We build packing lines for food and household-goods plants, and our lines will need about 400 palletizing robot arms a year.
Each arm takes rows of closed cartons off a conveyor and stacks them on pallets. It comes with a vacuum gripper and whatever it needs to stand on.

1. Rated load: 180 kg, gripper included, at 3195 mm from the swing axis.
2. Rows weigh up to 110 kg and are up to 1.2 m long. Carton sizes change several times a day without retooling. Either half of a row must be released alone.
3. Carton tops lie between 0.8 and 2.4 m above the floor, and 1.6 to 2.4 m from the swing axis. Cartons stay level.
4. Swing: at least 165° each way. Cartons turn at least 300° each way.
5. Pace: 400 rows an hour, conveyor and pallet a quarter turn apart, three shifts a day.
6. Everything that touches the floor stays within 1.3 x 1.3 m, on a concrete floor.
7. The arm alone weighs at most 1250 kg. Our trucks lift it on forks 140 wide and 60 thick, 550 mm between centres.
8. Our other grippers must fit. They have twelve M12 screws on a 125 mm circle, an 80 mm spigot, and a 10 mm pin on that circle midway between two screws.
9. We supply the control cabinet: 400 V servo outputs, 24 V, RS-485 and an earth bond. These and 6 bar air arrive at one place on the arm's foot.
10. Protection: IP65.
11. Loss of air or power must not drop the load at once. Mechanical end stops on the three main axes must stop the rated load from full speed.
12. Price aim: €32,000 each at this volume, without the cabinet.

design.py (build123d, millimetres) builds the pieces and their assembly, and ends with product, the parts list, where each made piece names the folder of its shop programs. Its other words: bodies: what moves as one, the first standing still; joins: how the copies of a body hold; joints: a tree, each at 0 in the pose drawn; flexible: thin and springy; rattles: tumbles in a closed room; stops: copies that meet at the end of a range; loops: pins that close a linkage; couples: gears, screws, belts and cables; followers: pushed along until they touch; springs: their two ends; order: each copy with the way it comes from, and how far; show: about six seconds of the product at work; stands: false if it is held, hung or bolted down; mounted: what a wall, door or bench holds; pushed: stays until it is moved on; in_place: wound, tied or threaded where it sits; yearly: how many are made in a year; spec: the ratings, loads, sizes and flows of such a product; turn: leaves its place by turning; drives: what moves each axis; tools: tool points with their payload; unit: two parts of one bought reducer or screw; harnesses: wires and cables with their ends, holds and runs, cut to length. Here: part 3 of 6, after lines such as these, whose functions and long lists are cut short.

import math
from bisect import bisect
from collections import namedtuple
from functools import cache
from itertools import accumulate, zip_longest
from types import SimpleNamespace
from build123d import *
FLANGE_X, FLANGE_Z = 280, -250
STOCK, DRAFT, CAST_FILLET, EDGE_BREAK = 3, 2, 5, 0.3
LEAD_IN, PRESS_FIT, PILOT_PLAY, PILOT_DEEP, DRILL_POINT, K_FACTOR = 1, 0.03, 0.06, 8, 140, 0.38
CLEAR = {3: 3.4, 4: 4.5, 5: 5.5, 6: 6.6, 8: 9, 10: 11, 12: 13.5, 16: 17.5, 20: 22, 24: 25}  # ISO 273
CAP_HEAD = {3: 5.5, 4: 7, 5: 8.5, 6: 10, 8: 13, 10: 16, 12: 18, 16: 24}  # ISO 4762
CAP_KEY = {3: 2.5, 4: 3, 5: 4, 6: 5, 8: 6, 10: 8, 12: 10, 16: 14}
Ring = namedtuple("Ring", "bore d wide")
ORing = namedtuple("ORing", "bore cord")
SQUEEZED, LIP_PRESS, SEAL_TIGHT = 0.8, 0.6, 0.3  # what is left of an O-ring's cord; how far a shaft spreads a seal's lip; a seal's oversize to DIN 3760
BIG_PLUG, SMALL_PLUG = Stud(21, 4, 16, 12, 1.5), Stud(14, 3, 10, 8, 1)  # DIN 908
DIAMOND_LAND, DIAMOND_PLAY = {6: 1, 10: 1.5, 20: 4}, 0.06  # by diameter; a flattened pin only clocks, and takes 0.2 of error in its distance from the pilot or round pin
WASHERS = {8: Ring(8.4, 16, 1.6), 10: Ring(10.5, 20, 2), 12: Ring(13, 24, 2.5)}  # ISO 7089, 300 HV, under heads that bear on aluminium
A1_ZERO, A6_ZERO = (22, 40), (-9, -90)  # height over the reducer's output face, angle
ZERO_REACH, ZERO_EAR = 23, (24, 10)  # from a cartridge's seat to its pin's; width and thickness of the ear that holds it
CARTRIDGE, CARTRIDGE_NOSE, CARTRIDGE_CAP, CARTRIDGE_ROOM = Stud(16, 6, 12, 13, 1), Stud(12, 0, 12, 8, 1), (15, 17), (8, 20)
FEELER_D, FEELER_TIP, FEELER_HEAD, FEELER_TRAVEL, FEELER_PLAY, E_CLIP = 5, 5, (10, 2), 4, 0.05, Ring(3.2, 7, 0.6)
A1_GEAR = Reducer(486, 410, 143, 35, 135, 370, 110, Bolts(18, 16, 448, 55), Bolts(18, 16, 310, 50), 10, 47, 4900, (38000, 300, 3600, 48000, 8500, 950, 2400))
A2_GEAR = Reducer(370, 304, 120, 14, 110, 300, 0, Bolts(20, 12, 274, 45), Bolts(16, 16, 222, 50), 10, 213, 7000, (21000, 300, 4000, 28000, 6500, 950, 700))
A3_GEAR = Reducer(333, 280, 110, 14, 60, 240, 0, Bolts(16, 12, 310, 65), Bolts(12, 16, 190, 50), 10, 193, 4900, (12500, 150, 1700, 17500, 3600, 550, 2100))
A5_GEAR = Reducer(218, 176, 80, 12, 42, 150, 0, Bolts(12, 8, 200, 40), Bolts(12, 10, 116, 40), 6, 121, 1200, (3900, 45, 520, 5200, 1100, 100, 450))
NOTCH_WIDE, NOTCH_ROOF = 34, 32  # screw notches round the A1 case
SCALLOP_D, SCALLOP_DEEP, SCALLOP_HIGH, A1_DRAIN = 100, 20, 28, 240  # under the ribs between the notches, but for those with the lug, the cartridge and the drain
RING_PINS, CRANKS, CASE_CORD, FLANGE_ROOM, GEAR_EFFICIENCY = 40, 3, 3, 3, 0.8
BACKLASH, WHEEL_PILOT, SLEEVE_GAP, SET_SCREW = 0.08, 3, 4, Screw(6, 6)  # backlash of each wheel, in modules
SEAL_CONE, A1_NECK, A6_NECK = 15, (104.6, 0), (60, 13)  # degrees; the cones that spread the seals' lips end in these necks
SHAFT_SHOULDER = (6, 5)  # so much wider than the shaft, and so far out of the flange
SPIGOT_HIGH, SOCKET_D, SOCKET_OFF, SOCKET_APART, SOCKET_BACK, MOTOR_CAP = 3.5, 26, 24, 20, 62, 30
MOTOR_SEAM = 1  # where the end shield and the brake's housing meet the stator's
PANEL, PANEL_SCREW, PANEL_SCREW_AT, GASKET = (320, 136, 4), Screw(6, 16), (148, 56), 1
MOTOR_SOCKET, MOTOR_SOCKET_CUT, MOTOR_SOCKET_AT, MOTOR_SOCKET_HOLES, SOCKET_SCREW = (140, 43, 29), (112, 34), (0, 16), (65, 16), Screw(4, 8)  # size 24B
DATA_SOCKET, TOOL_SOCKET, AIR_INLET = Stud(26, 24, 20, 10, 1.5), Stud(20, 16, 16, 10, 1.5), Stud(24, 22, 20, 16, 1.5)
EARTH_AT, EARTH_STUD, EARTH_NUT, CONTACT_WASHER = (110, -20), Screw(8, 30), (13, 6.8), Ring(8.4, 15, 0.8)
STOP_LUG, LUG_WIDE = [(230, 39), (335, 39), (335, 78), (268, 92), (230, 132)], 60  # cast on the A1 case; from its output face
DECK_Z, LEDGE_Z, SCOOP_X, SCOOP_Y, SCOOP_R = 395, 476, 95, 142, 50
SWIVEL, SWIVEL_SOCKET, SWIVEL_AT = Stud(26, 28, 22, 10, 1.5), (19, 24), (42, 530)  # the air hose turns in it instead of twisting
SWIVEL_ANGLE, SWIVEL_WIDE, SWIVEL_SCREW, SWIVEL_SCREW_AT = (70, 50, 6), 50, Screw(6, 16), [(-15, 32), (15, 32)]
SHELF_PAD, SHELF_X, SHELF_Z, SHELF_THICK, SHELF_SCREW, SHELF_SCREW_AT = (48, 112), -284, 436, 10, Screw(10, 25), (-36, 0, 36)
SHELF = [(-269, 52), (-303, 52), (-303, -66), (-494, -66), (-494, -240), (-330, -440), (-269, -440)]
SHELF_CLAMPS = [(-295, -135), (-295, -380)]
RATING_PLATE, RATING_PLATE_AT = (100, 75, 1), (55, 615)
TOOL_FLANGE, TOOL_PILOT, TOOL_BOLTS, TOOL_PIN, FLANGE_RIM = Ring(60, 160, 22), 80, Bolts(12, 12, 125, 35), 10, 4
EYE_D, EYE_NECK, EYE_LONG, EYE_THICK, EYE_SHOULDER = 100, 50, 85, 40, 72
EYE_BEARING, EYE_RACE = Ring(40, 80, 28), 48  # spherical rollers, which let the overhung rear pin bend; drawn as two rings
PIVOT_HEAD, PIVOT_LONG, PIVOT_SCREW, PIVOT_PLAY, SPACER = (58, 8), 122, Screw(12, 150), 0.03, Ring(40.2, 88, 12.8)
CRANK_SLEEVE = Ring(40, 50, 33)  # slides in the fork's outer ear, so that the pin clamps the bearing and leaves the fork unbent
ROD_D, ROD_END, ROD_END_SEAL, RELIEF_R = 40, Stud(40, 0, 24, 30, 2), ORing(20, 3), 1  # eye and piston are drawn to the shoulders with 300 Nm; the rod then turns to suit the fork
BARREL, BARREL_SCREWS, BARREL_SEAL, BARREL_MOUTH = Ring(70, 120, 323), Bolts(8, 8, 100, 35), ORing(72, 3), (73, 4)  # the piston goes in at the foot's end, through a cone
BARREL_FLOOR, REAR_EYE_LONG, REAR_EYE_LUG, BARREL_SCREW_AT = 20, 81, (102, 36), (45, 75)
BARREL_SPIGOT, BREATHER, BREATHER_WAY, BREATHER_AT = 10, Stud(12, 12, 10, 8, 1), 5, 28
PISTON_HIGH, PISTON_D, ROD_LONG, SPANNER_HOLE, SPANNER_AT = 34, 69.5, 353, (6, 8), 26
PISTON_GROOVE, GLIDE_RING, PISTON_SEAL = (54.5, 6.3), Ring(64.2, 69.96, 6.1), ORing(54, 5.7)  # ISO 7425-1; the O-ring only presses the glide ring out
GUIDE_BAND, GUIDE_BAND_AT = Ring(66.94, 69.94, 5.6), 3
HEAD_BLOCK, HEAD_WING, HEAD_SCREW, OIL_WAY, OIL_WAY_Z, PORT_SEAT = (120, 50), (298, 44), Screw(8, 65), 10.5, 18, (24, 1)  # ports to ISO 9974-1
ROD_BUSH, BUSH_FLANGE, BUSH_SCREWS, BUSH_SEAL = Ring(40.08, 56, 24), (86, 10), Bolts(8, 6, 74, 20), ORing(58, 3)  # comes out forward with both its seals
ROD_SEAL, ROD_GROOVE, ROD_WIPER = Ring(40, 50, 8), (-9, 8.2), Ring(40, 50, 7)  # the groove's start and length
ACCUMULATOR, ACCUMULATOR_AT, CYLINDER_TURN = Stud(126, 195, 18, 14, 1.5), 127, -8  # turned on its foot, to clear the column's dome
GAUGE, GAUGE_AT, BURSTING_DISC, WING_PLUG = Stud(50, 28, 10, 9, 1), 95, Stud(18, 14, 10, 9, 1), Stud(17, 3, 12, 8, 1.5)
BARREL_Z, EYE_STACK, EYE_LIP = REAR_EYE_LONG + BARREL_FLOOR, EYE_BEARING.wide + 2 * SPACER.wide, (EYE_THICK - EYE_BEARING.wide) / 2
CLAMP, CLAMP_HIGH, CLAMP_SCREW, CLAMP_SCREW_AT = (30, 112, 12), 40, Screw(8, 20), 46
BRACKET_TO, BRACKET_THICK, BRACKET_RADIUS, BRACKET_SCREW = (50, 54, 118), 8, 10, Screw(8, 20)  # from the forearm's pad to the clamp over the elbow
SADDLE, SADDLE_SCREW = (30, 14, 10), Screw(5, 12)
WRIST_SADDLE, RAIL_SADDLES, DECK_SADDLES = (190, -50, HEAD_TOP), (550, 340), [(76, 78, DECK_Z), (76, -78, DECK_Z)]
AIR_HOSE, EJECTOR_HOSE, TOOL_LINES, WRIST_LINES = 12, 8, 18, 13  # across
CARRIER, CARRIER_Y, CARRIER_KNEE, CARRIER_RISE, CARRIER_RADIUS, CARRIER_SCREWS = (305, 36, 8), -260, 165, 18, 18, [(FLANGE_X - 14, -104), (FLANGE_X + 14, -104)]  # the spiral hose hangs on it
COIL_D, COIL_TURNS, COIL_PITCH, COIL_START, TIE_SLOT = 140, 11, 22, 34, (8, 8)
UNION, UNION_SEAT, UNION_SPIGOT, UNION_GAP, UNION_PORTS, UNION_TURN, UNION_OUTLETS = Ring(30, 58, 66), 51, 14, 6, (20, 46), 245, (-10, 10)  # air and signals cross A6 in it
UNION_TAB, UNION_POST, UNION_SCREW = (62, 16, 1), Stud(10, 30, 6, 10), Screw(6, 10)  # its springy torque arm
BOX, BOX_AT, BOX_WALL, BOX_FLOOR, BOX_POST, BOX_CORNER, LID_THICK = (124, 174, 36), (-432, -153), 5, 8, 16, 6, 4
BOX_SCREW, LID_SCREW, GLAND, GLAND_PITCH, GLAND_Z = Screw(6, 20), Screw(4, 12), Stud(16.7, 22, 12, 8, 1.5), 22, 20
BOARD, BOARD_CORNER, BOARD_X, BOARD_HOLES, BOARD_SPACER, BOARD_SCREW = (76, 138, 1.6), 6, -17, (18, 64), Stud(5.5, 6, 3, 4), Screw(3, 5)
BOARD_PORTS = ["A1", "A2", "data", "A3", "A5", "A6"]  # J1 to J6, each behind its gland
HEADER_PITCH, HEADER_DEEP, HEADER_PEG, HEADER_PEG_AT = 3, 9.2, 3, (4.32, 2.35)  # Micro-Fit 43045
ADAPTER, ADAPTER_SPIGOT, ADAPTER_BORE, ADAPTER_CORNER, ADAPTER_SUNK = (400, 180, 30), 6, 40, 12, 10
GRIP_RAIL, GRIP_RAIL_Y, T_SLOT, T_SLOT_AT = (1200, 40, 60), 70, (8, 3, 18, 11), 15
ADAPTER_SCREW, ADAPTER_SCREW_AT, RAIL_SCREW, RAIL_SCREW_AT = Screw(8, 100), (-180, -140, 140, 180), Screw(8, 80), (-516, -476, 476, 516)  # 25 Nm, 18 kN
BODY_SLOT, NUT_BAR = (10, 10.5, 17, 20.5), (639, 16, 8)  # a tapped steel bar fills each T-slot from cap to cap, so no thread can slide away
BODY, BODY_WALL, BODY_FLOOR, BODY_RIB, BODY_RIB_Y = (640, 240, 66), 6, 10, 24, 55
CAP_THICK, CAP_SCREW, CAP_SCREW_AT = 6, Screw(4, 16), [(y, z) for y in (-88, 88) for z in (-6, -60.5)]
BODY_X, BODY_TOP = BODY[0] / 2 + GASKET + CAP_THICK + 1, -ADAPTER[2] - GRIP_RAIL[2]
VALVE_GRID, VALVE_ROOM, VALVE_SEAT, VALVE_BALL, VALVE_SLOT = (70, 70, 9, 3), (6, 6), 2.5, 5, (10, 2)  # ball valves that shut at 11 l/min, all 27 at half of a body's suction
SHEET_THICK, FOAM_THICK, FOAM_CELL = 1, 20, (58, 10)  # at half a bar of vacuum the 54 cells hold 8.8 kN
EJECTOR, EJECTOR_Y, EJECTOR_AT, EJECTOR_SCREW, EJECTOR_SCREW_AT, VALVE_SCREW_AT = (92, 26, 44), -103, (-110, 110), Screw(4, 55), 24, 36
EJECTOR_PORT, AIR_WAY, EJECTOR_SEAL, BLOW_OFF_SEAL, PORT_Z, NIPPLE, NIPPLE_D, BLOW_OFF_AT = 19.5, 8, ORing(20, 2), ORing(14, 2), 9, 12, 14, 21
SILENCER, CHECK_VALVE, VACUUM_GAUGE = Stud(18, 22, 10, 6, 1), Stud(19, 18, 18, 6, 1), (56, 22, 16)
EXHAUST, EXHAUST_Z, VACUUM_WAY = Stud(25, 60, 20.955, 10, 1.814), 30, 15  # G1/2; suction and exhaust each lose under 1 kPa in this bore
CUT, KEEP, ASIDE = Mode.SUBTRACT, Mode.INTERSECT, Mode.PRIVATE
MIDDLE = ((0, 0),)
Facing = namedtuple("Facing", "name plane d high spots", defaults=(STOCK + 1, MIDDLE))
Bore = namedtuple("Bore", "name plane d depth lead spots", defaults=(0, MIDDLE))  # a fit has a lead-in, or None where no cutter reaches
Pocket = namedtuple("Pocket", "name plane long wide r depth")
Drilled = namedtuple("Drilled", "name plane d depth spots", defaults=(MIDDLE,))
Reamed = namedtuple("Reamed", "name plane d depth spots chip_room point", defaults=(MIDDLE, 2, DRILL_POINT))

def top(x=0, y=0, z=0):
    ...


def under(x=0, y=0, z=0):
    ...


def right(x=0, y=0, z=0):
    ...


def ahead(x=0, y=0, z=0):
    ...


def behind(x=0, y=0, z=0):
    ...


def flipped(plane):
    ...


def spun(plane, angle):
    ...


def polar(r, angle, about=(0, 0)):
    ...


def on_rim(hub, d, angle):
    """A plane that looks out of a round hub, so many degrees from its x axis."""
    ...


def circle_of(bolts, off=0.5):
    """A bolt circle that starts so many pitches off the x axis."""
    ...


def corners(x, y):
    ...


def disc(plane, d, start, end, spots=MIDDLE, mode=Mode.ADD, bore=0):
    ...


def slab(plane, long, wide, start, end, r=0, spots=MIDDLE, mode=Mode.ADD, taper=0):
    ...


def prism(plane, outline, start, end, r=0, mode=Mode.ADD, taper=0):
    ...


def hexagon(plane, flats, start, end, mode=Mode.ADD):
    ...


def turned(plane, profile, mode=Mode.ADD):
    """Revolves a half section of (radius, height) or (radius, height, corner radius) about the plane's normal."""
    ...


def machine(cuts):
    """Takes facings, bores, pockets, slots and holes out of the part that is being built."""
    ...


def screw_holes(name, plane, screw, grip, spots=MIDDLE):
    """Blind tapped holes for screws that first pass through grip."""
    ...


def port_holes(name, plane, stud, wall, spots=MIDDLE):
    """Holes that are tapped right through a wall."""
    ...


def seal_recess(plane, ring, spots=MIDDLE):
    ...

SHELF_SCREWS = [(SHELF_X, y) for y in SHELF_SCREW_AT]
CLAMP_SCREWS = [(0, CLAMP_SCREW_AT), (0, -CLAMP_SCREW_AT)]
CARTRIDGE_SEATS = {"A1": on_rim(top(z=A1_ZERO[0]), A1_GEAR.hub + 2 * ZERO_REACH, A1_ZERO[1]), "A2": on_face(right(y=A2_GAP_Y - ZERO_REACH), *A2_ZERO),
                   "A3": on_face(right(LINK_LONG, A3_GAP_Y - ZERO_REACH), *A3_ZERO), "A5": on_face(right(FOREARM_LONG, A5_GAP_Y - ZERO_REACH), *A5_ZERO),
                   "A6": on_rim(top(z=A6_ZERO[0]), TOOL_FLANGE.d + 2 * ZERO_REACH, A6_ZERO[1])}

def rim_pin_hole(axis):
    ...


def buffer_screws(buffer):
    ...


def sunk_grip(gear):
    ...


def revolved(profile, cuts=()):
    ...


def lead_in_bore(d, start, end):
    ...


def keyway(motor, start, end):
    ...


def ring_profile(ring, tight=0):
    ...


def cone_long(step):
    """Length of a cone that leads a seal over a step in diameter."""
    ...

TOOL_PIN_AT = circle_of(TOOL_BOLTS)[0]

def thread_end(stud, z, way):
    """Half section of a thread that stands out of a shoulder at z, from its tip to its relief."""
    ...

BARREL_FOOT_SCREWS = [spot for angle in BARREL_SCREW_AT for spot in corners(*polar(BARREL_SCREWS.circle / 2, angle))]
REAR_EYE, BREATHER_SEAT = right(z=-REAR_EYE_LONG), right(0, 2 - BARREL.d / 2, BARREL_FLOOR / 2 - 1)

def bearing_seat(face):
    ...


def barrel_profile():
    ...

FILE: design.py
def barrel_cuts():
    return [screw_holes("foot screws", spun(under(), CYLINDER_TURN), BARREL_SCREWS, BARREL_FLOOR, BARREL_FOOT_SCREWS),
            screw_holes("head screws", top(z=BARREL.wide), HEAD_SCREW, HEAD_BLOCK[1], circle_of(BARREL_SCREWS))]


def make_balancer_barrel():
    return revolved(barrel_profile(), barrel_cuts())


SPIGOT_D, FOOT_PILOT = BARREL.bore - PILOT_PLAY, BARREL_MOUTH[0] - PILOT_PLAY


@cache
def barrel_foot_skin():
    """Flange and lug, parted in the eye's middle plane; the screws' seats lie on z = 0."""
    r, half, lean = BARREL.d / 2 + 1, EYE_THICK / 2 + STOCK, math.tan(math.radians(DRAFT))
    front, (wide, thick) = BARREL_FLOOR + BARREL_MOUTH[1] + STOCK, REAR_EYE_LUG
    with BuildPart() as flange:
        disc(top(), BARREL.d, -2 * STOCK, front + STOCK)
        prism(ahead(), [(0, -STOCK), (r, r * lean - STOCK), (r, front - r * lean), (0, front), (-r, front - r * lean), (-r, r * lean - STOCK)], -r, r, mode=KEEP)
    with BuildPart() as skin:
        with BuildSketch(REAR_EYE):
            Circle(wide / 2)
            Rectangle(wide, REAR_EYE_LONG, align=(Align.CENTER, Align.MIN))
        extrude(amount=thick / 2, both=True, taper=DRAFT)
        add(flange.part)
        fillet(skin.edges(Select.NEW), CAST_FILLET)
        turned(REAR_EYE, [(0, -half), (EYE_D / 2 - 6, -half), (EYE_D / 2 - 1, -thick / 2), (EYE_D / 2 - 1, thick / 2), (EYE_D / 2 - 6, half), (0, half)])
    return skin.part


def barrel_foot_room():
    with BuildPart() as room:
        disc(REAR_EYE, EYE_SHOULDER - 2 * STOCK, -EYE_THICK / 2 - 2 * STOCK, EYE_THICK / 2 + 2 * STOCK)
    return room.part


def barrel_foot_cuts():
    outer, inner, seat = REAR_EYE.offset(EYE_THICK / 2), flipped(REAR_EYE).offset(EYE_THICK / 2), CAP_HEAD[BARREL_SCREWS.m] + 3
    pilot = top(0, -BREATHER_AT, BARREL_FLOOR + BARREL_MOUTH[1])
    return {"inner side": [Facing("eye", inner, EYE_D + 4)],
            "outer side": [Facing("eye", outer, EYE_D + 4), *bearing_seat(outer), Facing("breather seat", BREATHER_SEAT, seat), screw_holes("breather", BREATHER_SEAT, BREATHER, 0),
                           Drilled("its way", BREATHER_SEAT, BREATHER_WAY, BARREL.d / 2 - BREATHER_AT)],
            "pilot side": [Drilled("screws", top(z=BARREL_FLOOR), CLEAR[BARREL_SCREWS.m], BARREL_FLOOR + STOCK, BARREL_FOOT_SCREWS),
                           Drilled("way from the idle chamber", pilot, BREATHER_WAY, pilot.origin.Z - BREATHER_SEAT.origin.Z + 3)],
            "back": [Facing("screw seats", under(), seat, STOCK, BARREL_FOOT_SCREWS)]}


def make_barrel_foot():
    r, high = FOOT_PILOT / 2, BARREL_MOUTH[1]
    with BuildPart() as foot:
        add(barrel_foot_skin())
        add(barrel_foot_room(), mode=CUT)
        turned(top(z=BARREL_FLOOR), [(0, high), (r - LEAD_IN, high), (r, high - LEAD_IN), (r, 0), (BARREL.d, 0), (BARREL.d, high + 2 * STOCK), (0, high + 2 * STOCK)], CUT)
        for cuts in barrel_foot_cuts().values():
            machine(cuts)
    return foot.part


GUIDE_BANDS = [GUIDE_BAND_AT, PISTON_HIGH - GUIDE_BAND_AT - GUIDE_BAND.wide]
PISTON_GROOVES = [(*PISTON_GROOVE, (PISTON_HIGH - PISTON_GROOVE[1]) / 2), *((GUIDE_BAND.bore, GUIDE_BAND.wide, z) for z in GUIDE_BANDS)]  # root, width, start


def piston_profile():
    r, high = PISTON_D / 2, PISTON_HIGH
    seal, floor = thread_end(ROD_END, 0, 1)[-1][0] + SQUEEZED * ROD_END_SEAL.cord, high - ROD_END_SEAL.cord - 1  # the O-ring lies in the thread's relief
    return [(r - 1, 0), (r, 1), (r, high - 1), (r - 1, high),
            (seal + 0.5, high), (seal, high - 0.5), (seal, floor), (ROD_END.m / 2, floor), (ROD_END.m / 2, 0)]


def piston_cuts():
    return [Drilled("spanner holes", under(), *SPANNER_HOLE, [(SPANNER_AT, 0), (-SPANNER_AT, 0)])]


def make_piston():
    with BuildPart() as piston:
        turned(top(), piston_profile())
        for root, wide, z in PISTON_GROOVES:
            disc(top(z=z), BARREL.bore, 0, wide, mode=CUT, bore=root)
        machine(piston_cuts())
    return piston.part


def piston_rod_profile():
    r = ROD_D / 2
    return [(0, -ROD_END.long), *thread_end(ROD_END, 0, -1), (r - 1, 0), (r, 1), (r, ROD_LONG - cone_long(3)), (r - 1.5, ROD_LONG),
            *thread_end(ROD_END, ROD_LONG, 1)[::-1], (0, ROD_LONG + ROD_END.long)]


def make_piston_rod():
    reliefs = [*thread_end(ROD_END, 0, -1)[-2:], *thread_end(ROD_END, ROD_LONG, 1)[-2:]]
    return revolved([(*p, RELIEF_R) if p in reliefs else p for p in piston_rod_profile()])


def rod_bush_profile():
    """Its flange lies on z = 0; the wiper sits in the outer end."""
    bore, r, long, (flange, thick), wiper = ROD_BUSH.bore / 2, (ROD_BUSH.d - PILOT_PLAY) / 2, ROD_BUSH.wide, BUSH_FLANGE, ROD_WIPER.d / 2
    return [(r - 1, -long), (r, 1 - long), (r, 0), (flange / 2, 0), (flange / 2, thick - 1), (flange / 2 - 1, thick), (wiper + 0.5, thick), (wiper, thick - 1),
            (wiper, thick - ROD_WIPER.wide), (bore, thick - ROD_WIPER.wide), (bore, 1 - long), (bore + 1, -long)]


def rod_bush_cuts():
    return [Drilled("screws", top(z=BUSH_FLANGE[1]), CLEAR[BUSH_SCREWS.m], BUSH_FLANGE[1] + 0.5, circle_of(BUSH_SCREWS))]


def make_rod_bush():
    with BuildPart() as bush:
        turned(top(), rod_bush_profile())
        disc(top(z=ROD_GROOVE[0]), ROD_SEAL.d, 0, ROD_GROOVE[1], mode=CUT)
        machine(rod_bush_cuts())
    return bush.part


WING_ENDS = [end.offset(HEAD_WING[0] / 2 - PORT_SEAT[1]) for end in (ahead(z=OIL_WAY_Z), behind(z=OIL_WAY_Z))]
ACCUMULATORS, GAUGE_PORTS, WING_SIDE = [(ACCUMULATOR_AT, 0), (-ACCUMULATOR_AT, 0)], [(GAUGE_AT, 0), (-GAUGE_AT, 0)], right(0, PORT_SEAT[1] - HEAD_WING[1] / 2, OIL_WAY_Z)


def cylinder_head_outline():
    with BuildSketch() as outline:
        Circle(HEAD_BLOCK[0] / 2)
        RectangleRounded(*HEAD_WING, 8)
        fillet(vertices().filter_by_position(Axis.X, -HEAD_BLOCK[0] / 2, HEAD_BLOCK[0] / 2), 20)
    return outline.sketch


def cylinder_head_cuts():
    front = top(z=HEAD_BLOCK[1])
    return {"inside": [Bore("bush seat", under(z=-BARREL_SPIGOT), ROD_BUSH.d, BARREL_SPIGOT + HEAD_BLOCK[1] + 0.5, LEAD_IN),
                       Drilled("screws", under(), CLEAR[HEAD_SCREW.m], HEAD_BLOCK[1] + 0.5, circle_of(BARREL_SCREWS)),
                       screw_holes("accumulators", under(), ACCUMULATOR, 0, ACCUMULATORS)],
            "front": [seal_recess(front, BUSH_SEAL), screw_holes("bush screws", front, BUSH_SCREWS, BUSH_FLANGE[1], circle_of(BUSH_SCREWS))],
            "side": [Facing("port seats", WING_SIDE, *PORT_SEAT, GAUGE_PORTS), screw_holes("gauge and bursting disc", WING_SIDE, GAUGE, 0, GAUGE_PORTS),
                     Drilled("their ways", WING_SIDE, OIL_WAY / 2, HEAD_WING[1] / 2, GAUGE_PORTS)],
            **{f"end {k}": [Facing("port seat", end, *PORT_SEAT), screw_holes("port", end, WING_PLUG, 0)] for k, end in enumerate(WING_ENDS, 1)},
            "jig": [Drilled("oil way", end, OIL_WAY, (HEAD_WING[0] - ROD_BUSH.d) / 2) for end in WING_ENDS]}


def make_cylinder_head():
    with BuildPart() as head:
        extrude(cylinder_head_outline(), HEAD_BLOCK[1])
        turned(under(), [(0, 0), (SPIGOT_D / 2, 0), (SPIGOT_D / 2, BARREL_SPIGOT - LEAD_IN), (SPIGOT_D / 2 - LEAD_IN, BARREL_SPIGOT), (0, BARREL_SPIGOT)])
        for cuts in cylinder_head_cuts().values():
            machine(cuts)
    return head.part


def pivot_pin_profile():
    r, head, bore = (EYE_BEARING.bore - PIVOT_PLAY) / 2, PIVOT_HEAD[0] / 2, CLEAR[PIVOT_SCREW.m] / 2
    return [(r - 1, -PIVOT_LONG), (r, 2 - PIVOT_LONG), (r, 0), (head, 0), (head, PIVOT_HEAD[1] - 1), (head - 1, PIVOT_HEAD[1]), (bore, PIVOT_HEAD[1]), (bore, -PIVOT_LONG)]


def make_pivot_pin():
    return revolved(pivot_pin_profile())


def make_crank_sleeve():
    return revolved(ring_profile(CRANK_SLEEVE, -PIVOT_PLAY))


def eye_spacer_profile():
    """Its hub clamps the bearing's inner ring; its rim shields the bearing, and leaves the eye 1 to tilt in."""
    hub, rim, step = EYE_RACE / 2 - 0.2, SPACER.d / 2, SPACER.wide - EYE_LIP - 1
    return [(rim - 0.5, 0), (rim, 1), (rim, step - 1), (rim - 0.5, step), (hub, step), (hub, SPACER.wide), *lead_in_bore(SPACER.bore, 0, SPACER.wide)]


def make_eye_spacer():
    return revolved(eye_spacer_profile())


# ---------------------------------------------------------------- shelf, converter box and plates
BOX_POSTS = corners(BOX[0] / 2 - BOX_POST / 2, BOX[1] / 2 - BOX_POST / 2)
BOARD_POSTS = [(BOARD_X + x, y) for x, y in corners(*BOARD_HOLES)]
GLANDS = [((k - 2.5) * GLAND_PITCH, GLAND_Z) for k in range(6)]
BOX_SCREWS = [(BOX_AT[0] + x, BOX_AT[1] + y) for x, y in BOX_POSTS]
BOX_ROOMS = [(BOX[0] - 2 * BOX_WALL, BOX[1] - 2 * BOX_POST), (BOX[0] - 2 * BOX_POST, BOX[1] - 2 * BOX_WALL)]


def cable_shelf_blank():
    with BuildPart() as shelf:
        prism(top(), SHELF, 0, SHELF_THICK, 6)
        disc(top(), CLEAR[SHELF_SCREW.m], 0, SHELF_THICK, SHELF_SCREWS, CUT)
    return shelf.part


def cable_shelf_cuts():
    face = top(z=SHELF_THICK)
    return [Drilled("box screws", face, CLEAR[BOX_SCREW.m], SHELF_THICK + 1, BOX_SCREWS),
            port_holes("clamp screws", face, CLAMP_SCREW, SHELF_THICK, [(x + u, y + v) for x, y in SHELF_CLAMPS for u, v in CLAMP_SCREWS])]


def make_cable_shelf():
    with BuildPart() as shelf:
        add(cable_shelf_blank())
        machine(cable_shelf_cuts())
    return shelf.part


SWIVEL_FACE, SWIVEL_STEM = right(z=SCOOP_X - SWIVEL_AT[0]), under(z=-SWIVEL.long)


def swivel_bracket_cuts():
    wall = SWIVEL_ANGLE[2]
    return [Drilled("screws", under(), CLEAR[SWIVEL_SCREW.m], wall + 1, [(x, -y) for x, y in SWIVEL_SCREW_AT]), port_holes("swivel", SWIVEL_FACE, SWIVEL, wall)]


def make_swivel_bracket():
    long, short, wall = SWIVEL_ANGLE
    with BuildPart() as bracket:
        prism(ahead(), [(0, 0), (short, 0), (short, wall), (wall, wall), (wall, long), (0, long)], -SWIVEL_WIDE / 2, SWIVEL_WIDE / 2)
        machine(swivel_bracket_cuts())
    return bracket.part


def conduit_bracket_cuts():
    return [Drilled("foot screws", spun(top(z=BRACKET_THICK), 90), CLEAR[BRACKET_SCREW.m], BRACKET_THICK + 1, CLAMP_SCREWS),
            port_holes("clamp screws", spun(top(*BRACKET_TO), 90), CLAMP_SCREW, BRACKET_THICK, CLAMP_SCREWS)]


BRACKET_WIDE = CLAMP[1] + 6


def make_conduit_bracket():
    (x, y, z), t, lip, half = BRACKET_TO, BRACKET_THICK, CLAMP[0] / 2, BRACKET_WIDE / 2
    near, far = (y - t) / 2, (y + t) / 2
    with BuildPart() as bracket:
        with BuildSketch(ahead(-half)):
            Polygon((-lip, 0), (far, 0), (far, z - t), (y + lip, z - t), (y + lip, z), (near, z), (near, t), (-lip, t), align=None)
            for corner, r in (((near, t), 0), ((far, z - t), 0), ((far, 0), t), ((near, z), t)):
                fillet(vertices().sort_by_distance(corner)[0], BRACKET_RADIUS + r)
        extrude(amount=BRACKET_WIDE + x)
        edge = [(0, 0), (0, 3 * t), (x, z - 3 * t), (x, z)]
        prism(right(), [(u + half, v) for u, v in edge] + [(u - half, v) for u, v in edge[::-1]], -y - lip, lip, mode=KEEP)
        machine(conduit_bracket_cuts())
    return bracket.part


CARRIER_PLAN = [(FLANGE_X + 28, -90), (FLANGE_X - 28, -90), (FLANGE_X - 28, -170), (CARRIER_KNEE + 30, CARRIER_Y + CARRIER[1] / 2), (CARRIER_KNEE - CARRIER[0], CARRIER_Y + CARRIER[1] / 2),
                (CARRIER_KNEE - CARRIER[0], CARRIER_Y - CARRIER[1] / 2), (CARRIER_KNEE + 50, CARRIER_Y - CARRIER[1] / 2), (FLANGE_X + 28, -170)]
CARRIER_BEND = math.radians(CARRIER_RISE) * (CARRIER_RADIUS + K_FACTOR * CARRIER[2])
CARRIER_ARM = Pos(CARRIER_KNEE, CARRIER_Y, CARRIER_RADIUS + CARRIER[2]) * Rot(0, CARRIER_RISE, 0) * Pos(0, 0, -CARRIER_RADIUS)  # on top of the rising arm, which runs toward -x
TIE_SLOTS = [((0.5 - k) * COIL_PITCH - COIL_START, 0) for k in range(COIL_TURNS + 2)]


def make_hose_carrier():
    (long, _, t), centre = CARRIER, (CARRIER_KNEE, CARRIER_RADIUS + CARRIER[2])
    with BuildPart() as carrier:
        with BuildSketch(right()):
            with BuildLine():
                inner, outer = (CenterArc(centre, r, -90, -CARRIER_RISE) for r in (CARRIER_RADIUS, CARRIER_RADIUS + t))
                Polyline(inner @ 0, (2 * FLANGE_X, t), (2 * FLANGE_X, 0), outer @ 0)
                reach = Vector(polar(long - CARRIER_BEND, 180 - CARRIER_RISE))
                Polyline(inner @ 1, inner @ 1 + reach, outer @ 1 + reach, outer @ 1)
            make_face()
        extrude(amount=-2 * CARRIER_Y)
        prism(top(), CARRIER_PLAN, 0, long, mode=KEEP)
        disc(top(), CLEAR[BRACKET_SCREW.m], 0, t, CARRIER_SCREWS, CUT)
        slab(Plane(CARRIER_ARM), *TIE_SLOT, -t, 0, spots=TIE_SLOTS, mode=CUT)
    return carrier.part


def converter_box_cuts():
    rim = top(z=BOX[2])
    return {"inside": [*(Pocket("room", rim, *room, 6.5, BOX[2] - BOX_FLOOR) for room in BOX_ROOMS), screw_holes("lid screws", rim, LID_SCREW, LID_THICK + GASKET, BOX_POSTS)],
            "jig": [screw_holes("board spacers", top(z=BOX_FLOOR), BOARD_SPACER, 0, BOARD_POSTS),
                    screw_holes("shelf screws", under(), BOX_SCREW, SHELF_THICK, BOX_POSTS), port_holes("glands", ahead(BOX[0] / 2), GLAND, BOX_WALL, GLANDS)]}


def make_converter_box():
    with BuildPart() as box:
        slab(top(), *BOX[:2], 0, BOX[2], BOX_CORNER)
        for cuts in converter_box_cuts().values():
            machine(cuts)
    return box.part


def make_converter_lid():
    with BuildPart() as lid:
        slab(top(), *BOX[:2], 0, LID_THICK, BOX_CORNER)
        disc(top(), CLEAR[LID_SCREW.m], 0, LID_THICK, BOX_POSTS, CUT)
    return lid.part


def make_lid_gasket():
    with BuildPart() as gasket:
        slab(top(), *BOX[:2], 0, GASKET, BOX_CORNER)
        for room in BOX_ROOMS:
            slab(top(), *room, 0, GASKET, 6.5, mode=CUT)
        disc(top(), CLEAR[LID_SCREW.m], 0, GASKET, BOX_POSTS, CUT)
    return gasket.part


def make_converter_board():
    with BuildPart() as board:
        slab(top(), *BOARD[:2], 0, BOARD[2], BOARD_CORNER)
        disc(top(), BOARD_SCREW.m + 0.2, 0, BOARD[2], corners(*BOARD_HOLES), CUT)
        pegs = [y + side * HEADER_PEG_AT[1] for port, (y, _) in zip(BOARD_PORTS, GLANDS) for side in ((0,) if port == "data" else (-1, 1))]
        disc(top(BOARD[0] / 2 - HEADER_DEEP + HEADER_PEG_AT[0]), HEADER_PEG, 0, BOARD[2], [(0, y) for y in pegs], CUT)
    return board.part


def make_rating_plate():
    with BuildPart() as plate:
        slab(top(), *RATING_PLATE[:2], 0, RATING_PLATE[2], 4)
    return plate.part


# ---------------------------------------------------------------- gripper
ADAPTER_SCREWS = [(x, way * GRIP_RAIL_Y) for x in ADAPTER_SCREW_AT for way in (-1, 1)]
RAIL_SCREWS = [(x, way * GRIP_RAIL_Y) for x in RAIL_SCREW_AT for way in (-1, 1)]
VALVES = [((i - (VALVE_GRID[2] - 1) / 2) * VALVE_GRID[0], (j - (VALVE_GRID[3] - 1) / 2) * VALVE_GRID[1]) for i in range(VALVE_GRID[2]) for j in range(VALVE_GRID[3])]
EJECTORS = [(x, EJECTOR_Y) for x in EJECTOR_AT]
EJECTOR_SCREWS = [(x + way * EJECTOR_SCREW_AT, y) for x, y in EJECTORS for way in (-1, 1)]
UNIT_SCREWS, BLOCK_SCREWS = ([(-x, 0), (x, 0)] for x in (EJECTOR_SCREW_AT, VALVE_SCREW_AT))
EXHAUST_PORT = behind(-EJECTOR[0] / 2, 0, EXHAUST_Z)
EJECTOR_PORTS = [(under(), CHECK_VALVE), (EXHAUST_PORT, EXHAUST), (top(z=EJECTOR[2]), SILENCER)]
BLOW_OFF_PORTS, VALVE_SCREWS = ([(way * (BODY_X - x), EJECTOR_Y) for way in (-1, 1)] for x in (BLOW_OFF_AT, VALVE_SCREW_AT))  # at both ends, so that one body serves both sides
TOOL_HEADS, TOOL_WASHER = TOOL_BOLTS.m + 3, WASHERS[TOOL_BOLTS.m]  # 60 kN press the plate with 195 MPa


def gripper_adapter_cuts():
    """The plate lies under z = 0, which is the flange's face."""
    thick = ADAPTER[2]
    return {"flange side": [Bore("hose way", top(z=ADAPTER_SPIGOT), ADAPTER_BORE, ADAPTER_SPIGOT + thick + 0.5), Bore("rail screw heads", top(), WASHERS[ADAPTER_SCREW.m].d + 2, ADAPTER_SUNK, 0, ADAPTER_SCREWS),
                            Drilled("flange screws", top(), CLEAR[TOOL_BOLTS.m], thick + 0.5, circle_of(TOOL_BOLTS, 0)),
                            Drilled("rail screws", top(), CLEAR[ADAPTER_SCREW.m], thick + 0.5, ADAPTER_SCREWS), Reamed("pin", top(), TOOL_PIN - PRESS_FIT, TOOL_PIN, [TOOL_PIN_AT])],
            "underside": [Bore("screw heads", under(z=-thick), TOOL_WASHER.d + 2, TOOL_HEADS, 0, circle_of(TOOL_BOLTS, 0))]}


def make_gripper_adapter():
    r = (TOOL_PILOT - PILOT_PLAY) / 2
    with BuildPart() as plate:
        slab(under(), *ADAPTER[:2], 0, ADAPTER[2], ADAPTER_CORNER)
        turned(top(), [(0, 0), (r, 0), (r, ADAPTER_SPIGOT - LEAD_IN), (r - LEAD_IN, ADAPTER_SPIGOT), (0, ADAPTER_SPIGOT)])
        for cuts in gripper_adapter_cuts().values():
            machine(cuts)
    return plate.part


def gripper_rail_section():
    """Two slots for M8 slot nuts in each side; the rail stands on z = 0."""
    (_, wide, high), (mouth, lip, room, deep) = GRIP_RAIL, T_SLOT
    side = [(wide / 2, 0)]
    for z in (high / 2 - T_SLOT_AT, high / 2 + T_SLOT_AT):
        lower = [(wide / 2, -mouth / 2), (wide / 2 - lip, -mouth / 2), (wide / 2 - lip, -room / 2), (wide / 2 - deep, -room / 2)]
        side += [(y, z + h) for y, h in lower] + [(y, z - h) for y, h in lower[::-1]]
    side.append((wide / 2, high))
    return side + [(-y, z) for y, z in side[::-1]]


RAIL_SEATS = [right(RAIL_SADDLES[0], -GRIP_RAIL[1] / 2, GRIP_RAIL[2] / 2), top(RAIL_SADDLES[1], 0, GRIP_RAIL[2])]


def gripper_rail_cuts():
    return [Drilled("screws", top(z=GRIP_RAIL[2]), CLEAR[RAIL_SCREW.m], GRIP_RAIL[2] + 1, [(x, 0) for x in ADAPTER_SCREW_AT + RAIL_SCREW_AT]),
            *(screw_holes("cable saddle", seat, SADDLE_SCREW, 3) for seat in RAIL_SEATS)]


def make_gripper_rail():
    with BuildPart() as rail:
        prism(ahead(), gripper_rail_section(), -GRIP_RAIL[0] / 2, GRIP_RAIL[0] / 2)
        machine(gripper_rail_cuts())
    return rail.part


def nut_bar_cuts():
    return [port_holes("rail screws", top(z=NUT_BAR[2] / 2), RAIL_SCREW, NUT_BAR[2], [(x - BODY_X, 0) for x in ADAPTER_SCREW_AT + RAIL_SCREW_AT if x > 0])]


def make_nut_bar():
    with BuildPart() as bar:
        Box(*NUT_BAR)
        machine(nut_bar_cuts())
    return bar.part


def vacuum_body_section():
    """Outline and chamber; the top lies at z = 0, and has a T-slot under each rail."""
    (_, wide, high), (mouth, lip, room, deep) = BODY, BODY_SLOT
    slot = [(mouth / 2, 0), (mouth / 2, -lip), (room / 2, -lip), (room / 2, -deep)]
    outside = [(wide / 2 - 1, -high), (wide / 2, 1 - high), (wide / 2, -1), (wide / 2 - 1, 0), *((GRIP_RAIL_Y + way * y, z) for way in (1, -1) for y, z in slot[::way])]
    inside = [(wide / 2 - BODY_WALL, BODY_FLOOR - high), (wide / 2 - BODY_WALL, -BODY_RIB), (BODY_RIB_Y, -BODY_RIB), (BODY_RIB_Y - BODY_RIB, -BODY_WALL)]
    return [half + [(-y, z) for y, z in half[::-1]] for half in (outside, inside)]


def vacuum_body_cuts():
    floor = under(z=-BODY[2])
    return {"floor": [Drilled("valve chambers", floor, *VALVE_ROOM, VALVES), Drilled("valve seats", floor, VALVE_SEAT, BODY_FLOOR + 1, VALVES)],
            "top": [seal_recess(top(), EJECTOR_SEAL, EJECTORS), seal_recess(top(), BLOW_OFF_SEAL, BLOW_OFF_PORTS), Drilled("vacuum ports", top(), EJECTOR_PORT, BODY_RIB + 1, EJECTORS),
                    port_holes("blow-off ports", top(), SMALL_PLUG, BODY_RIB, BLOW_OFF_PORTS),
                    screw_holes("ejector and valve screws", top(), EJECTOR_SCREW, EJECTOR[2], EJECTOR_SCREWS + VALVE_SCREWS)],
            "jig": [screw_holes("cap screws", end, CAP_SCREW, CAP_THICK + GASKET, CAP_SCREW_AT) for end in BODY_ENDS]}


BODY_ENDS = [ahead(BODY[0] / 2), spun(behind(-BODY[0] / 2), 180)]


def make_vacuum_body():
    outside, chamber = vacuum_body_section()
    with BuildPart() as body:
        prism(ahead(), outside, -BODY[0] / 2, BODY[0] / 2)
        prism(ahead(), chamber, -BODY[0] / 2, BODY[0] / 2, mode=CUT)
        for cuts in vacuum_body_cuts().values():
            machine(cuts)
    return body.part


COUNTERSINK = 2.3 * CAP_SCREW.m  # takes an ISO 10642 head


def end_cap_blank():
    with BuildPart() as cap:
        slab(top(y=-BODY[2] / 2), *BODY[1:], 0, CAP_THICK, 2)
    return cap.part


def make_end_cap():
    hole = CLEAR[CAP_SCREW.m] / 2
    with BuildPart() as cap:
        add(end_cap_blank())
        for spot in CAP_SCREW_AT:
            turned(top(*spot), [(0, 0), (hole, 0), (hole, CAP_THICK + hole - COUNTERSINK / 2), (COUNTERSINK / 2, CAP_THICK), (0, CAP_THICK)], CUT)
    return cap.part


def make_cap_gasket():
    with BuildPart() as gasket:
        slab(top(y=-BODY[2] / 2), *BODY[1:], 0, GASKET, 2)
        prism(top(), vacuum_body_section()[1], 0, GASKET, mode=CUT)
        disc(top(), CLEAR[CAP_SCREW.m], 0, GASKET, CAP_SCREW_AT, CUT)
    return gasket.part


def make_valve_sheet():  # keeps the balls in their chambers
    with BuildPart() as sheet:
        slab(top(), *BODY[:2], 0, SHEET_THICK, 2)
        with BuildSketch(), Locations(*VALVES):
            SlotOverall(*VALVE_SLOT)
        extrude(amount=SHEET_THICK, mode=CUT)
    return sheet.part


def make_foam_pad():
    with BuildPart() as pad:
        slab(top(), 2 * BODY_X - 0.5, BODY[1], 0, FOAM_THICK, 2)
        slab(top(), FOAM_CELL[0], FOAM_CELL[0], 0, FOAM_THICK, FOAM_CELL[1], VALVES, CUT)
    return pad.part


# ---------------------------------------------------------------- bought reducers, cased to the robot maker's drawing
Stack = namedtuple("Stack", "race bore lower discs upper hold gears sun crank")


def stack_of(gear, sun):
    """Radii of the main bearings, and the height at which each part of a reducer starts."""
    ball, wide, lobed = 0.3 * (max(gear.body, gear.d * (gear.case.circle < gear.body)) - gear.hub), round(0.14 * gear.long), round(0.11 * gear.long)
    lower = gear.nose + round(0.1 * gear.long)
    upper = lower + wide + 2 * lobed + 2
    race = gear.hub / 2 - ball
    return Stack(race, gear.hub / 2 + ball, lower, lower + wide + 1, upper, upper + wide, upper + wide + 1, sun / 2, (sun / 2 + race - 8) / 2)


def crank_spots(stack, off=0):
    return [polar(stack.crank, (k + off) * 360 / CRANKS) for k in range(CRANKS)]


def bolt_holes(plane, bolts, deep, spots):
    disc(plane, bolts.m, -deep, 0, spots, CUT)


def case_seal(gear):
    """The O-ring that shuts the oil room, and its height: on the case's pilot, or in A2's back face, inside its screws."""
    if gear is A2_GEAR:
        return ORing(gear.case.circle - 2 * gear.case.m, CASE_CORD), gear.long - SQUEEZED * CASE_CORD / 2
    return ORing(gear.body - 5, CASE_CORD), gear.flange + PILOT_DEEP / 2


def drain_of(gear):
    """Plug and seat of the drain at the bottom of an upright reducer."""
    stack, (plug, angle) = stack_of(gear, 0), (BIG_PLUG, A1_DRAIN) if gear is A1_GEAR else (SMALL_PLUG, 0)
    return plug, on_rim(top(z=(stack.lower + stack.discs - 1) / 2), gear.d - 2, angle)


def reducer_case(gear, stack):
    shoulder, back, (seal, seal_z) = top(z=gear.flange), top(z=gear.long), case_seal(gear)
    with BuildPart() as case:
        turned(top(), [(0, gear.nose), (gear.d / 2 - 1, gear.nose), (gear.d / 2, gear.nose + 1), (gear.d / 2, gear.flange - 1), (gear.d / 2 - 1, gear.flange),
                       (gear.body / 2, gear.flange), (gear.body / 2, gear.long - 1), (gear.body / 2 - 1, gear.long), (0, gear.long)])
        if gear is A2_GEAR:
            disc(top(), 2 * stack.bore, 0, stack.hold + 1, mode=CUT)
            disc(top(), 2 * stack.race - 8, 0, gear.long, mode=CUT)
            machine([seal_recess(back, seal)])
            bolt_holes(back, gear.case, 1.5 * gear.case.m, circle_of(gear.case))
        else:
            disc(top(), 2 * stack.bore, 0, gear.long, mode=CUT)
            disc(top(z=seal_z), gear.body, -2, 2, mode=CUT, bore=gear.body - 2 * SQUEEZED * seal.cord)
            disc(top(), CLEAR[gear.case.m], 0, gear.flange, circle_of(gear.case), CUT)
        if gear is A1_GEAR:
            with BuildSketch() as notches, PolarLocations(gear.d / 2, gear.case.count, 180 / gear.case.count):
                SlotOverall(gear.d - gear.case.circle + CAP_HEAD[gear.case.m] + 8, NOTCH_WIDE)
            extrude(notches.sketch, gear.flange - NOTCH_ROOF, mode=CUT)
            ribs = [angle for angle in range(0, 360, 360 // gear.case.count) if angle not in (0, A1_ZERO[1], A1_DRAIN)]
            disc(top(), SCALLOP_D, 0, gear.nose + SCALLOP_HIGH, [polar((gear.d + SCALLOP_D) / 2 - SCALLOP_DEEP, angle) for angle in ribs], CUT)
            prism(right(), STOP_LUG, -LUG_WIDE / 2, LUG_WIDE / 2, 2 * CAST_FILLET)
        if gear.bore:
            ear, (plug, drain) = CARTRIDGE_SEATS["A1" if gear is A1_GEAR else "A6"], drain_of(gear)
            hang = gear.nose - ear.origin.Z
            slab(ear, 2 * hang, ZERO_EAR[0], -ZERO_EAR[1], 0, 3, [(hang - CARTRIDGE.m + 2, 0)])
            bolt_holes(ear, CARTRIDGE, ZERO_EAR[1], MIDDLE)
            disc(drain, plug.d + 2, 0, 2, mode=CUT)
            bolt_holes(drain, plug, plug.long + 2, MIDDLE)
            disc(drain, plug.m - 2, stack.bore - gear.d / 2, 0, mode=CUT)
            slab(drain.offset(stack.bore + 1 - gear.d / 2), stack.discs - stack.lower + 1, plug.m, -1, 3, mode=CUT)  # leads the oil round the lower bearing
        if gear in (A3_GEAR, A5_GEAR):
            disc(shoulder, CAP_HEAD[gear.case.m] + 1, -gear.flange, -sunk_grip(gear), circle_of(gear.case), CUT)
        disc(top(), gear.hub / 30, stack.discs, stack.upper - 1, [polar(stack.bore, k * 360 / RING_PINS) for k in range(RING_PINS)])
    return case.part

def reducer_carrier(gear, stack):
    dowel, *screws = circle_of(gear.out)
    reach = stack.crank - stack.sun
    with BuildPart() as carrier:
        turned(top(), [(0, 0), (gear.hub / 2 - 1, 0), (gear.hub / 2, 1), (gear.hub / 2, stack.lower), (stack.race, stack.lower), (stack.race, stack.discs - 1), (0, stack.discs - 1)])
        disc(top(), reach, stack.discs - 1, stack.upper, crank_spots(stack, 0.5))
        disc(top(), 2 * stack.race, stack.upper, stack.hold)
        disc(top(), 2 * stack.race + 6, stack.hold, stack.hold + 0.8)
        disc(top(), 0.6 * reach, stack.discs - 5, gear.long, crank_spots(stack), CUT)
        if gear.bore:
            disc(top(), gear.bore, 0, gear.long, mode=CUT)
            disc(top(), 2 * stack.sun + PILOT_PLAY, stack.upper + 2, gear.long, mode=CUT)
            disc(top(), 2 * stack.sun + 6.4, stack.upper + 2, stack.upper + 6.1, mode=CUT)
        else:
            disc(top(), 2 * stack.sun + 2, stack.upper, gear.long, mode=CUT)
        if gear is A1_GEAR:
            machine([rim_pin_hole("A1")])
        bolt_holes(under(), gear.out, 2 * gear.out.m, [(x, -y) for x, y in screws])
        disc(top(), gear.dowel - PRESS_FIT, 0, gear.dowel, [dowel], CUT)
    return carrier.part


def cycloid_disc(gear, stack):
    reach, lobes, pin = stack.crank - stack.sun, RING_PINS - 1, gear.hub / 60
    with BuildPart() as lobed:
        with BuildSketch():
            with BuildLine():
                rim = [polar(stack.bore - 1.5 * pin - 0.2 + pin / 2 * math.sin(k * math.pi / 2), k * 90 / lobes) for k in range(4 * lobes + 1)]
                add([Edge.make_three_point_arc(*rim[k:k + 3]) for k in range(0, 4 * lobes, 2)])
            make_face()
            Circle(stack.sun + 1, mode=CUT)
            with Locations(*crank_spots(stack)):
                Circle(0.45 * reach, mode=CUT)
            with Locations(*crank_spots(stack, 0.5)):
                Circle(reach / 2 + pin, mode=CUT)
        extrude(amount=(stack.upper - 1 - stack.discs) / 2 - 1)
    return lobed.part


def crankshaft(gear, stack):
    reach = stack.crank - stack.sun
    with BuildPart() as crank:
        disc(top(), 0.6 * reach, stack.discs - 5, stack.gears)
        disc(top(), 0.9 * reach, stack.discs, stack.upper - 1)
        disc(top(), 2 * reach - 0.4, stack.gears, stack.gears + round(0.08 * gear.long))
    return crank.part


def reducer_input(gear, stack, motor=None, reach=0, teeth=None):
    """The sun gear: keyed and bolted to the motor's shaft, or hollow and screwed to a centre gear."""
    with BuildPart() as sun:
        if teeth:
            end = top(z=gear.long + 1 + WHEEL_PILOT)
            disc(top(), teeth.sleeve, stack.upper + 2, end.origin.Z, bore=gear.bore + SLEEVE_GAP)
            disc(top(), teeth.sleeve + 6, stack.upper + 2, stack.upper + 6, bore=gear.bore + SLEEVE_GAP)  # its bearing
            bolt_holes(end, teeth.screws, 2.5 * teeth.screws.m, circle_of(teeth.screws))
        else:
            disc(top(), 2 * stack.sun, stack.upper + 2, reach - SHAFT_SHOULDER[1] - 1, bore=CLEAR[motor.centre.m])
            disc(top(z=reach), motor.shaft + 0.02, -motor.shaft_long, 0, mode=CUT)
            keyway(motor, reach - motor.shaft_long, reach)
    return sun.part


def plain_ring(ring):
    with BuildPart() as part:
        disc(top(), ring.d, 0, ring.wide, bore=ring.bore)
    return part.part


def make_lip_seal(ring):
    """Its lip looks up, to the oil, and is drawn as it stands before the shaft spreads it."""
    bore, r, t = ring.bore / 2, (ring.d + SEAL_TIGHT) / 2, (ring.d - ring.bore) / 8
    return revolved([(bore + 0.5, 0), (r, 0), (r, ring.wide), (r - t, ring.wide), (r - t, 2 * t), (bore + 2 * t, 2 * t), (bore + t, ring.wide - 0.5), (bore + 0.5, ring.wide - 0.5),
                     (bore - LIP_PRESS, ring.wide - 2), (bore + 0.5, ring.wide / 3)])


def make_reducer(gear, case, carrier, motor=None, reach=0, teeth=None, turn=0):
    """A reducer's parts in their places, for its case and its carrier placed so."""
    stack = stack_of(gear, teeth.sleeve if teeth else motor.shaft + 18)
    bearing, lobed, crank = plain_ring(Ring(2 * stack.race + PILOT_PLAY, 2 * stack.bore, stack.hold - stack.upper)), cycloid_disc(gear, stack), crankshaft(gear, stack)
    ring, ring_z = case_seal(gear)
    return SimpleNamespace(
        case=case * reducer_case(gear, stack), ring=case * Pos(0, 0, ring_z) * make_o_ring(ring), carrier=carrier * reducer_carrier(gear, stack),
        seal=case * Pos(0, 0, gear.nose) * make_lip_seal(Ring(gear.hub, 2 * stack.bore, stack.lower - gear.nose - 1)),
        bearings=[case * Pos(0, 0, z) * bearing for z in (stack.lower, stack.upper)],
        discs=[carrier * Pos(0, 0, z) * lobed for z in (stack.discs, (stack.discs + stack.upper + 1) / 2)],
        cranks=[carrier * Pos(*spot) * crank for spot in crank_spots(stack)], sun=case * Rot(0, 0, turn) * reducer_input(gear, stack, motor, reach, teeth),
        sun_end=case * under(z=stack.upper + 2).location)


# ---------------------------------------------------------------- bought motors
def socket_mouth(motor, way):
    """Power (1) and feedback (-1) sockets look toward the flange."""
    return motor.side / 2 + SOCKET_OFF, way * SOCKET_APART, motor.long - SOCKET_BACK


def motor_inside(motor):
    """(ring, height) of the front bearing, stator, brake, rear bearing and resolver."""
    journal, room, end = motor.shaft + SHAFT_SHOULDER[0], round(0.74 * motor.side), motor.long - MOTOR_CAP
    bearing = Ring(journal + 0.04, 2 * journal, 14)
    return [(bearing, 4), (Ring(0.6 * room, room, end - 74), 24), (Ring(journal + 2, room, 24), end - 44), (bearing, end - 16), (Ring(journal + 1, 2 * journal - 6, 16), end + 4)]


def motor_housing(motor):
    inside, side, end = motor_inside(motor), motor.side, motor.long - MOTOR_CAP
    notch = side - 2 * circle_of(motor.bolts)[0][0] + CAP_HEAD[motor.bolts.m] + 6
    with BuildPart() as housing:
        with BuildSketch() as outline:
            Rectangle(side, side)
            with Locations(*corners(side / 2, side / 2)):
                RectangleRounded(notch, notch, CAP_HEAD[motor.bolts.m] / 2 + 3, mode=CUT)
        extrude(amount=end)
        for _, z in inside[1:3]:
            with BuildSketch(top(z=z)):
                add(outline.sketch)
                offset(amount=-MOTOR_SEAM, mode=CUT)
            extrude(amount=MOTOR_SEAM, mode=CUT)
        with BuildSketch():
            Rectangle(side, side)
            Circle(motor.bolts.circle / 2 + 1.4 * motor.bolts.m, mode=KEEP)
        extrude(amount=motor.flange)
        with BuildSketch(top(z=end)):
            Rectangle(side - 6, side - 6)
            chamfer(vertices(), 0.8 * notch)
        extrude(amount=MOTOR_CAP - 4, taper=12)
        disc(top(), side / 4, end, motor.long)
        hexagon(top(z=motor.long), side / 16, -3, 0, CUT)
        for spot in corners(0.27 * side, 0.27 * side):  # the cap's screws
            disc(top(*spot), CAP_HEAD[5], end, motor.long - 1)
            hexagon(top(*spot, motor.long), CAP_KEY[5], -4, 0, CUT)
        turned(under(), [(0, 0), (motor.spigot / 2, 0), (motor.spigot / 2, SPIGOT_HIGH - 0.5), (motor.spigot / 2 - 0.5, SPIGOT_HIGH), (0, SPIGOT_HIGH)])
        for x, y, z in (socket_mouth(motor, way) for way in (1, -1)):
            slab(ahead(side / 2, y, z + 17), SOCKET_D + 2, SOCKET_D - 4, 0, SOCKET_OFF + 4, 4)
            turned(top(x, y, z), [(0, 0), (SOCKET_D / 2, 0), (SOCKET_D / 2, 31, 6), (0, 31)])
        disc(top(), CLEAR[motor.bolts.m], 0, motor.flange, circle_of(motor.bolts), CUT)
        disc(top(), motor.shaft + SHAFT_SHOULDER[0] + 1, -SPIGOT_HIGH, end + 21, mode=CUT)
        disc(top(), inside[1][0].d, inside[1][1] - 6, inside[3][1] - 2, mode=CUT)
        for ring, z in (inside[0], *inside[3:]):
            disc(top(z=z), ring.d, 0, ring.wide, mode=CUT)
    return housing.part


def motor_rotor(motor):
    (bearing, front), (stator, z), *_ = motor_inside(motor)
    with BuildPart() as rotor:
        disc(top(), motor.shaft, -motor.shaft_long, 0)
        disc(top(), motor.shaft + SHAFT_SHOULDER[0], -SHAFT_SHOULDER[1], motor.long - MOTOR_CAP + 20)
        disc(top(), motor.shaft + 2 * SHAFT_SHOULDER[0], front + bearing.wide, z)
        disc(top(z=z), stator.bore - 1.5, 0, stator.wide)
        slab(ahead(z=-motor.shaft_long / 2 - 2), motor.key[0] - 0.02, motor.shaft_long - 12, 0, motor.shaft / 2 + motor.key[1], motor.key[0] / 2 - 0.5)
        bolt_holes(under(z=-motor.shaft_long), motor.centre, motor.centre.long, MIDDLE)  # DIN 332
    return rotor.part


def make_motors(motor, seats, turns):
    """The parts of like motors in their places, their rotors turned so far."""
    (bearing, front), *rings = [(plain_ring(ring), z) for ring, z in motor_inside(motor)]
    housing, rotor, seal = motor_housing(motor), motor_rotor(motor), make_o_ring(motor.seal)
    stators, brakes, _, resolvers = ([seat * Pos(0, 0, z) * ring for seat in seats] for ring, z in rings)
    return SimpleNamespace(housings=[seat * housing for seat in seats], rotors=[seat * Rot(0, 0, turn) * rotor for seat, turn in zip(seats, turns)],
                           bearings=[seat * Pos(0, 0, z) * bearing for seat in seats for z in (front, rings[2][1])], stators=stators, brakes=brakes, resolvers=resolvers,
                           seals=[seat * Pos(0, 0, -SPIGOT_HIGH - SQUEEZED * motor.seal.cord / 2) * seal for seat in seats],
                           screws=[copy for seat in seats for copy in screws(seat, top(z=motor.flange), motor.bolts, circle_of(motor.bolts))])


# ---------------------------------------------------------------- standard parts
@cache
def make_cap_screw(m, long):  # ISO 4762
    with BuildPart() as screw:
        head = CAP_HEAD[m] / 2
        turned(top(), [(0, -long), (m / 2 - 0.5, -long), (m / 2, 0.5 - long), (m / 2, 0), (head, 0), (head, 0.9 * m), (head - 0.1 * m, m), (0, m)])
        hexagon(top(), CAP_KEY[m], 0.45 * m, m, CUT)
    return screw.part


def make_countersunk_screw(m, long):  # ISO 10642
    with BuildPart() as screw:
        turned(top(), [(0, -long), (m / 2, -long), (m / 2, -0.62 * m), (1.12 * m, 0), (0, 0)])
        hexagon(top(), 0.625 * m, -0.45 * m, 0, CUT)
    return screw.part


def make_set_screw():  # ISO 4026
    with BuildPart() as screw:
        disc(top(), SET_SCREW.m, -SET_SCREW.long, 0)
        hexagon(top(), SET_SCREW.m / 2, -SET_SCREW.m / 2, 0, CUT)
    return screw.part


def make_hex_bolt(m, long):  # ISO 4017
    flats, high = {6: (10, 4), 8: (13, 5.3), 12: (18, 7.5), 24: (36, 15)}[m]
    with BuildPart() as bolt:
        disc(top(), m, -long, 0)
        hexagon(top(), flats, 0, high)
    return bolt.part


def make_earth_nut():  # ISO 4032
    with BuildPart() as nut:
        hexagon(top(), EARTH_NUT[0], 0, EARTH_NUT[1])
        disc(top(), EARTH_STUD.m, 0, EARTH_NUT[1], mode=CUT)
    return nut.part


@cache
def make_dowel(d, long):  # ISO 2338
    return revolved([(0, 0), (0.4 * d, 0), (d / 2, 0.1 * d), (d / 2, long - 0.1 * d), (0.4 * d, long), (0, long)])


@cache
def make_diamond_pin(d, long, shank, sunk):
    r, high, land, lead = (d - DIAMOND_PLAY) / 2, long - sunk, DIAMOND_LAND[d], 0.1 * d
    with BuildPart() as pin:
        turned(top(), [(0, -sunk), ((shank - lead) / 2, -sunk), (shank / 2, lead - sunk), (shank / 2, 0), (r, 0), (r, high - lead), (r - lead, high), (0, high)])
        for turn in (0, 180):  # relieved toward the pilot or round pin, and away from it
            prism(spun(top(), turn), [(land / 2, -r), (r + 1, -r), (r + 1, r), (land / 2, r), (0.7 * r, 0)], 0, high, mode=CUT)
    return pin.part


def make_e_clip():  # DIN 6799
    with BuildPart() as clip:
        disc(top(), E_CLIP.d, 0, E_CLIP.wide, bore=E_CLIP.bore)
        slab(top(E_CLIP.d / 2), E_CLIP.d, 0.85 * E_CLIP.bore, 0, E_CLIP.wide, mode=CUT)
    return clip.part


def make_cartridge_cap():
    (d, high), bore = CARTRIDGE_CAP, CARTRIDGE_NOSE.m / 2
    return revolved([(bore, 0), (d / 2, 0), (d / 2, high, 1), (0, high), (0, high - 2), (bore, high - 2)])


@cache
def make_buffer(buffer):
    with BuildPart() as block:
        slab(top(), buffer.long, buffer.wide, 0, buffer.thick, 5)
        fillet(block.edges().group_by(Axis.Z)[-1], 3)
        disc(top(), CLEAR[buffer.screw.m], 0, buffer.plate, buffer_screws(buffer), CUT)
        disc(top(), CAP_HEAD[buffer.screw.m] + 1, buffer.plate, buffer.thick, buffer_screws(buffer), CUT)
    return block.part


def union_port(k):
    return on_rim(top(z=UNION_GAP + UNION_PORTS[k]), UNION.d + 2 * NIPPLE, UNION_TURN)


def make_union_rotor():
    with BuildPart() as rotor:
        disc(top(), UNION_SEAT - PILOT_PLAY, -UNION_SPIGOT, 0)
        disc(top(), A6_NECK[0], 0, UNION_GAP - 0.1)
        disc(top(), UNION.bore - 0.04, 0, UNION.wide)
        disc(top(z=UNION.wide), UNION.bore + 6, -4, 0)  # its bearings, seals and rings
    return rotor.part


def make_union_housing():
    (reach, wide, thick), foot = UNION_TAB, top(z=UNION_GAP)
    with BuildPart() as housing:
        turned(foot, [(0, 0), (UNION.d / 2, 0), (UNION.d / 2, UNION.wide, 3), (0, UNION.wide)])
        slab(foot, reach + wide, wide, 0, thick, 4, [(reach / 2, 0)])
        disc(foot, CLEAR[UNION_SCREW.m], 0, thick, [(reach, 0)], CUT)
        for k in (0, 1):
            disc(union_port(k), AIR_HOSE + 6, -NIPPLE - 4, 0)
        disc(top(), UNION.bore, 0, UNION.wide, mode=CUT)
        disc(top(z=UNION.wide), UNION.bore + 7, -4.1, 1, mode=CUT)
    return housing.part


def make_air_swivel():  # its lower socket runs free on a ball bearing and stays still with the hose; drawn as one piece
    with BuildPart() as swivel:
        add(make_fitting(SWIVEL, 3, 27, bore=AIR_WAY))
        turned(SWIVEL_STEM, [(AIR_WAY / 2, 0), (SWIVEL_SOCKET[0] / 2, 0), (SWIVEL_SOCKET[0] / 2, SWIVEL_SOCKET[1], 1), (AIR_WAY / 2, SWIVEL_SOCKET[1])])
    return swivel.part


def make_o_ring(ring):
    with BuildPart() as seal:
        Torus((ring.bore + ring.cord) / 2, ring.cord / 2)
    return seal.part


def make_ball():
    with BuildPart() as ball:
        Sphere(VALVE_BALL / 2)
    return ball.part


@cache
def make_fitting(stud, corner=1, flats=0, key=0, bore=0):
    """A bought part that is screwed in by its own thread: plug, breather, socket, gland or post."""
    with BuildPart() as fitting:
        turned(top(), [(0, -stud.long), (stud.m / 2, -stud.long), (stud.m / 2, 0), (stud.d / 2, 0), (stud.d / 2, stud.high, corner), (0, stud.high)])
        if flats:
            hexagon(top(), flats, 0, stud.m / 3)
        if key:
            hexagon(top(), key, stud.high - key, stud.high, CUT)
        if bore:
            disc(top(), bore, -stud.long, stud.high, mode=CUT)
    return fitting.part


def make_vessel(stud, neck, corner):
    """An accumulator or a gauge, on its hexagon neck."""
    with BuildPart() as vessel:
        disc(top(), stud.m, -stud.long, 0)
        hexagon(top(), 1.5 * stud.m, 0, neck + 1)
        turned(top(), [(0, neck), (stud.d / 2, neck, corner), (stud.d / 2, stud.high, corner), (0, stud.high)])
        if stud is ACCUMULATOR:
            disc(top(z=(neck + stud.high) / 2), stud.d + 2, -4, 4)
            hexagon(top(), 24, stud.high, stud.high + 18)
        else:
            disc(top(z=stud.high), stud.d - 6, -1, 0, mode=CUT)
    return vessel.part


def make_spacer(stud):
    """A hexagon post, with a male thread below and a female one above."""
    with BuildPart() as spacer:
        hexagon(top(), stud.d, 0, stud.high)
        disc(top(), stud.m, -stud.long, 0)
        bolt_holes(top(z=stud.high), stud, stud.long + 1, MIDDLE)
    return spacer.part


def make_motor_socket():
    long, wide, high = MOTOR_SOCKET
    with BuildPart() as socket:
        slab(top(), long, wide, 0, 4, 4)
        slab(top(), long - 20, wide, 4, high, 5)
        slab(top(), long - 30, wide - 10, high - 14, high, 3, mode=CUT)
        slab(top(), MOTOR_SOCKET_CUT[0] - 1, MOTOR_SOCKET_CUT[1] - 1, -DATA_SOCKET.long, 0, 3)
        disc(top(), CLEAR[SOCKET_SCREW.m], 0, 4, corners(*MOTOR_SOCKET_HOLES), CUT)
    return socket.part


def make_clamp(bore):
    with BuildPart() as clamp:
        slab(top(), *CLAMP[:2], 0, CLAMP[2], 4)
        disc(ahead(z=CLAMP_HIGH), 2 * CLAMP_HIGH - 4, 2 - CLAMP[0] / 2, CLAMP[0] / 2 - 2)
        disc(ahead(z=CLAMP_HIGH), bore, -CLAMP[0], CLAMP[0], mode=CUT)
        disc(top(), CLEAR[CLAMP_SCREW.m], 0, CLAMP[2], CLAMP_SCREWS, CUT)
    return clamp.part


def make_cable_saddle():
    long, wide, high = SADDLE
    with BuildPart() as saddle:
        slab(top(), long, wide, 0, high, 2)
        slab(right(z=high - 4), 6, 3, -wide, wide, spots=[(long / 3, 0), (-long / 3, 0)], mode=CUT)
        disc(top(), CAP_HEAD[SADDLE_SCREW.m] + 1, 3, high, mode=CUT)
        disc(top(), CLEAR[SADDLE_SCREW.m], 0, high, mode=CUT)
    return saddle.part
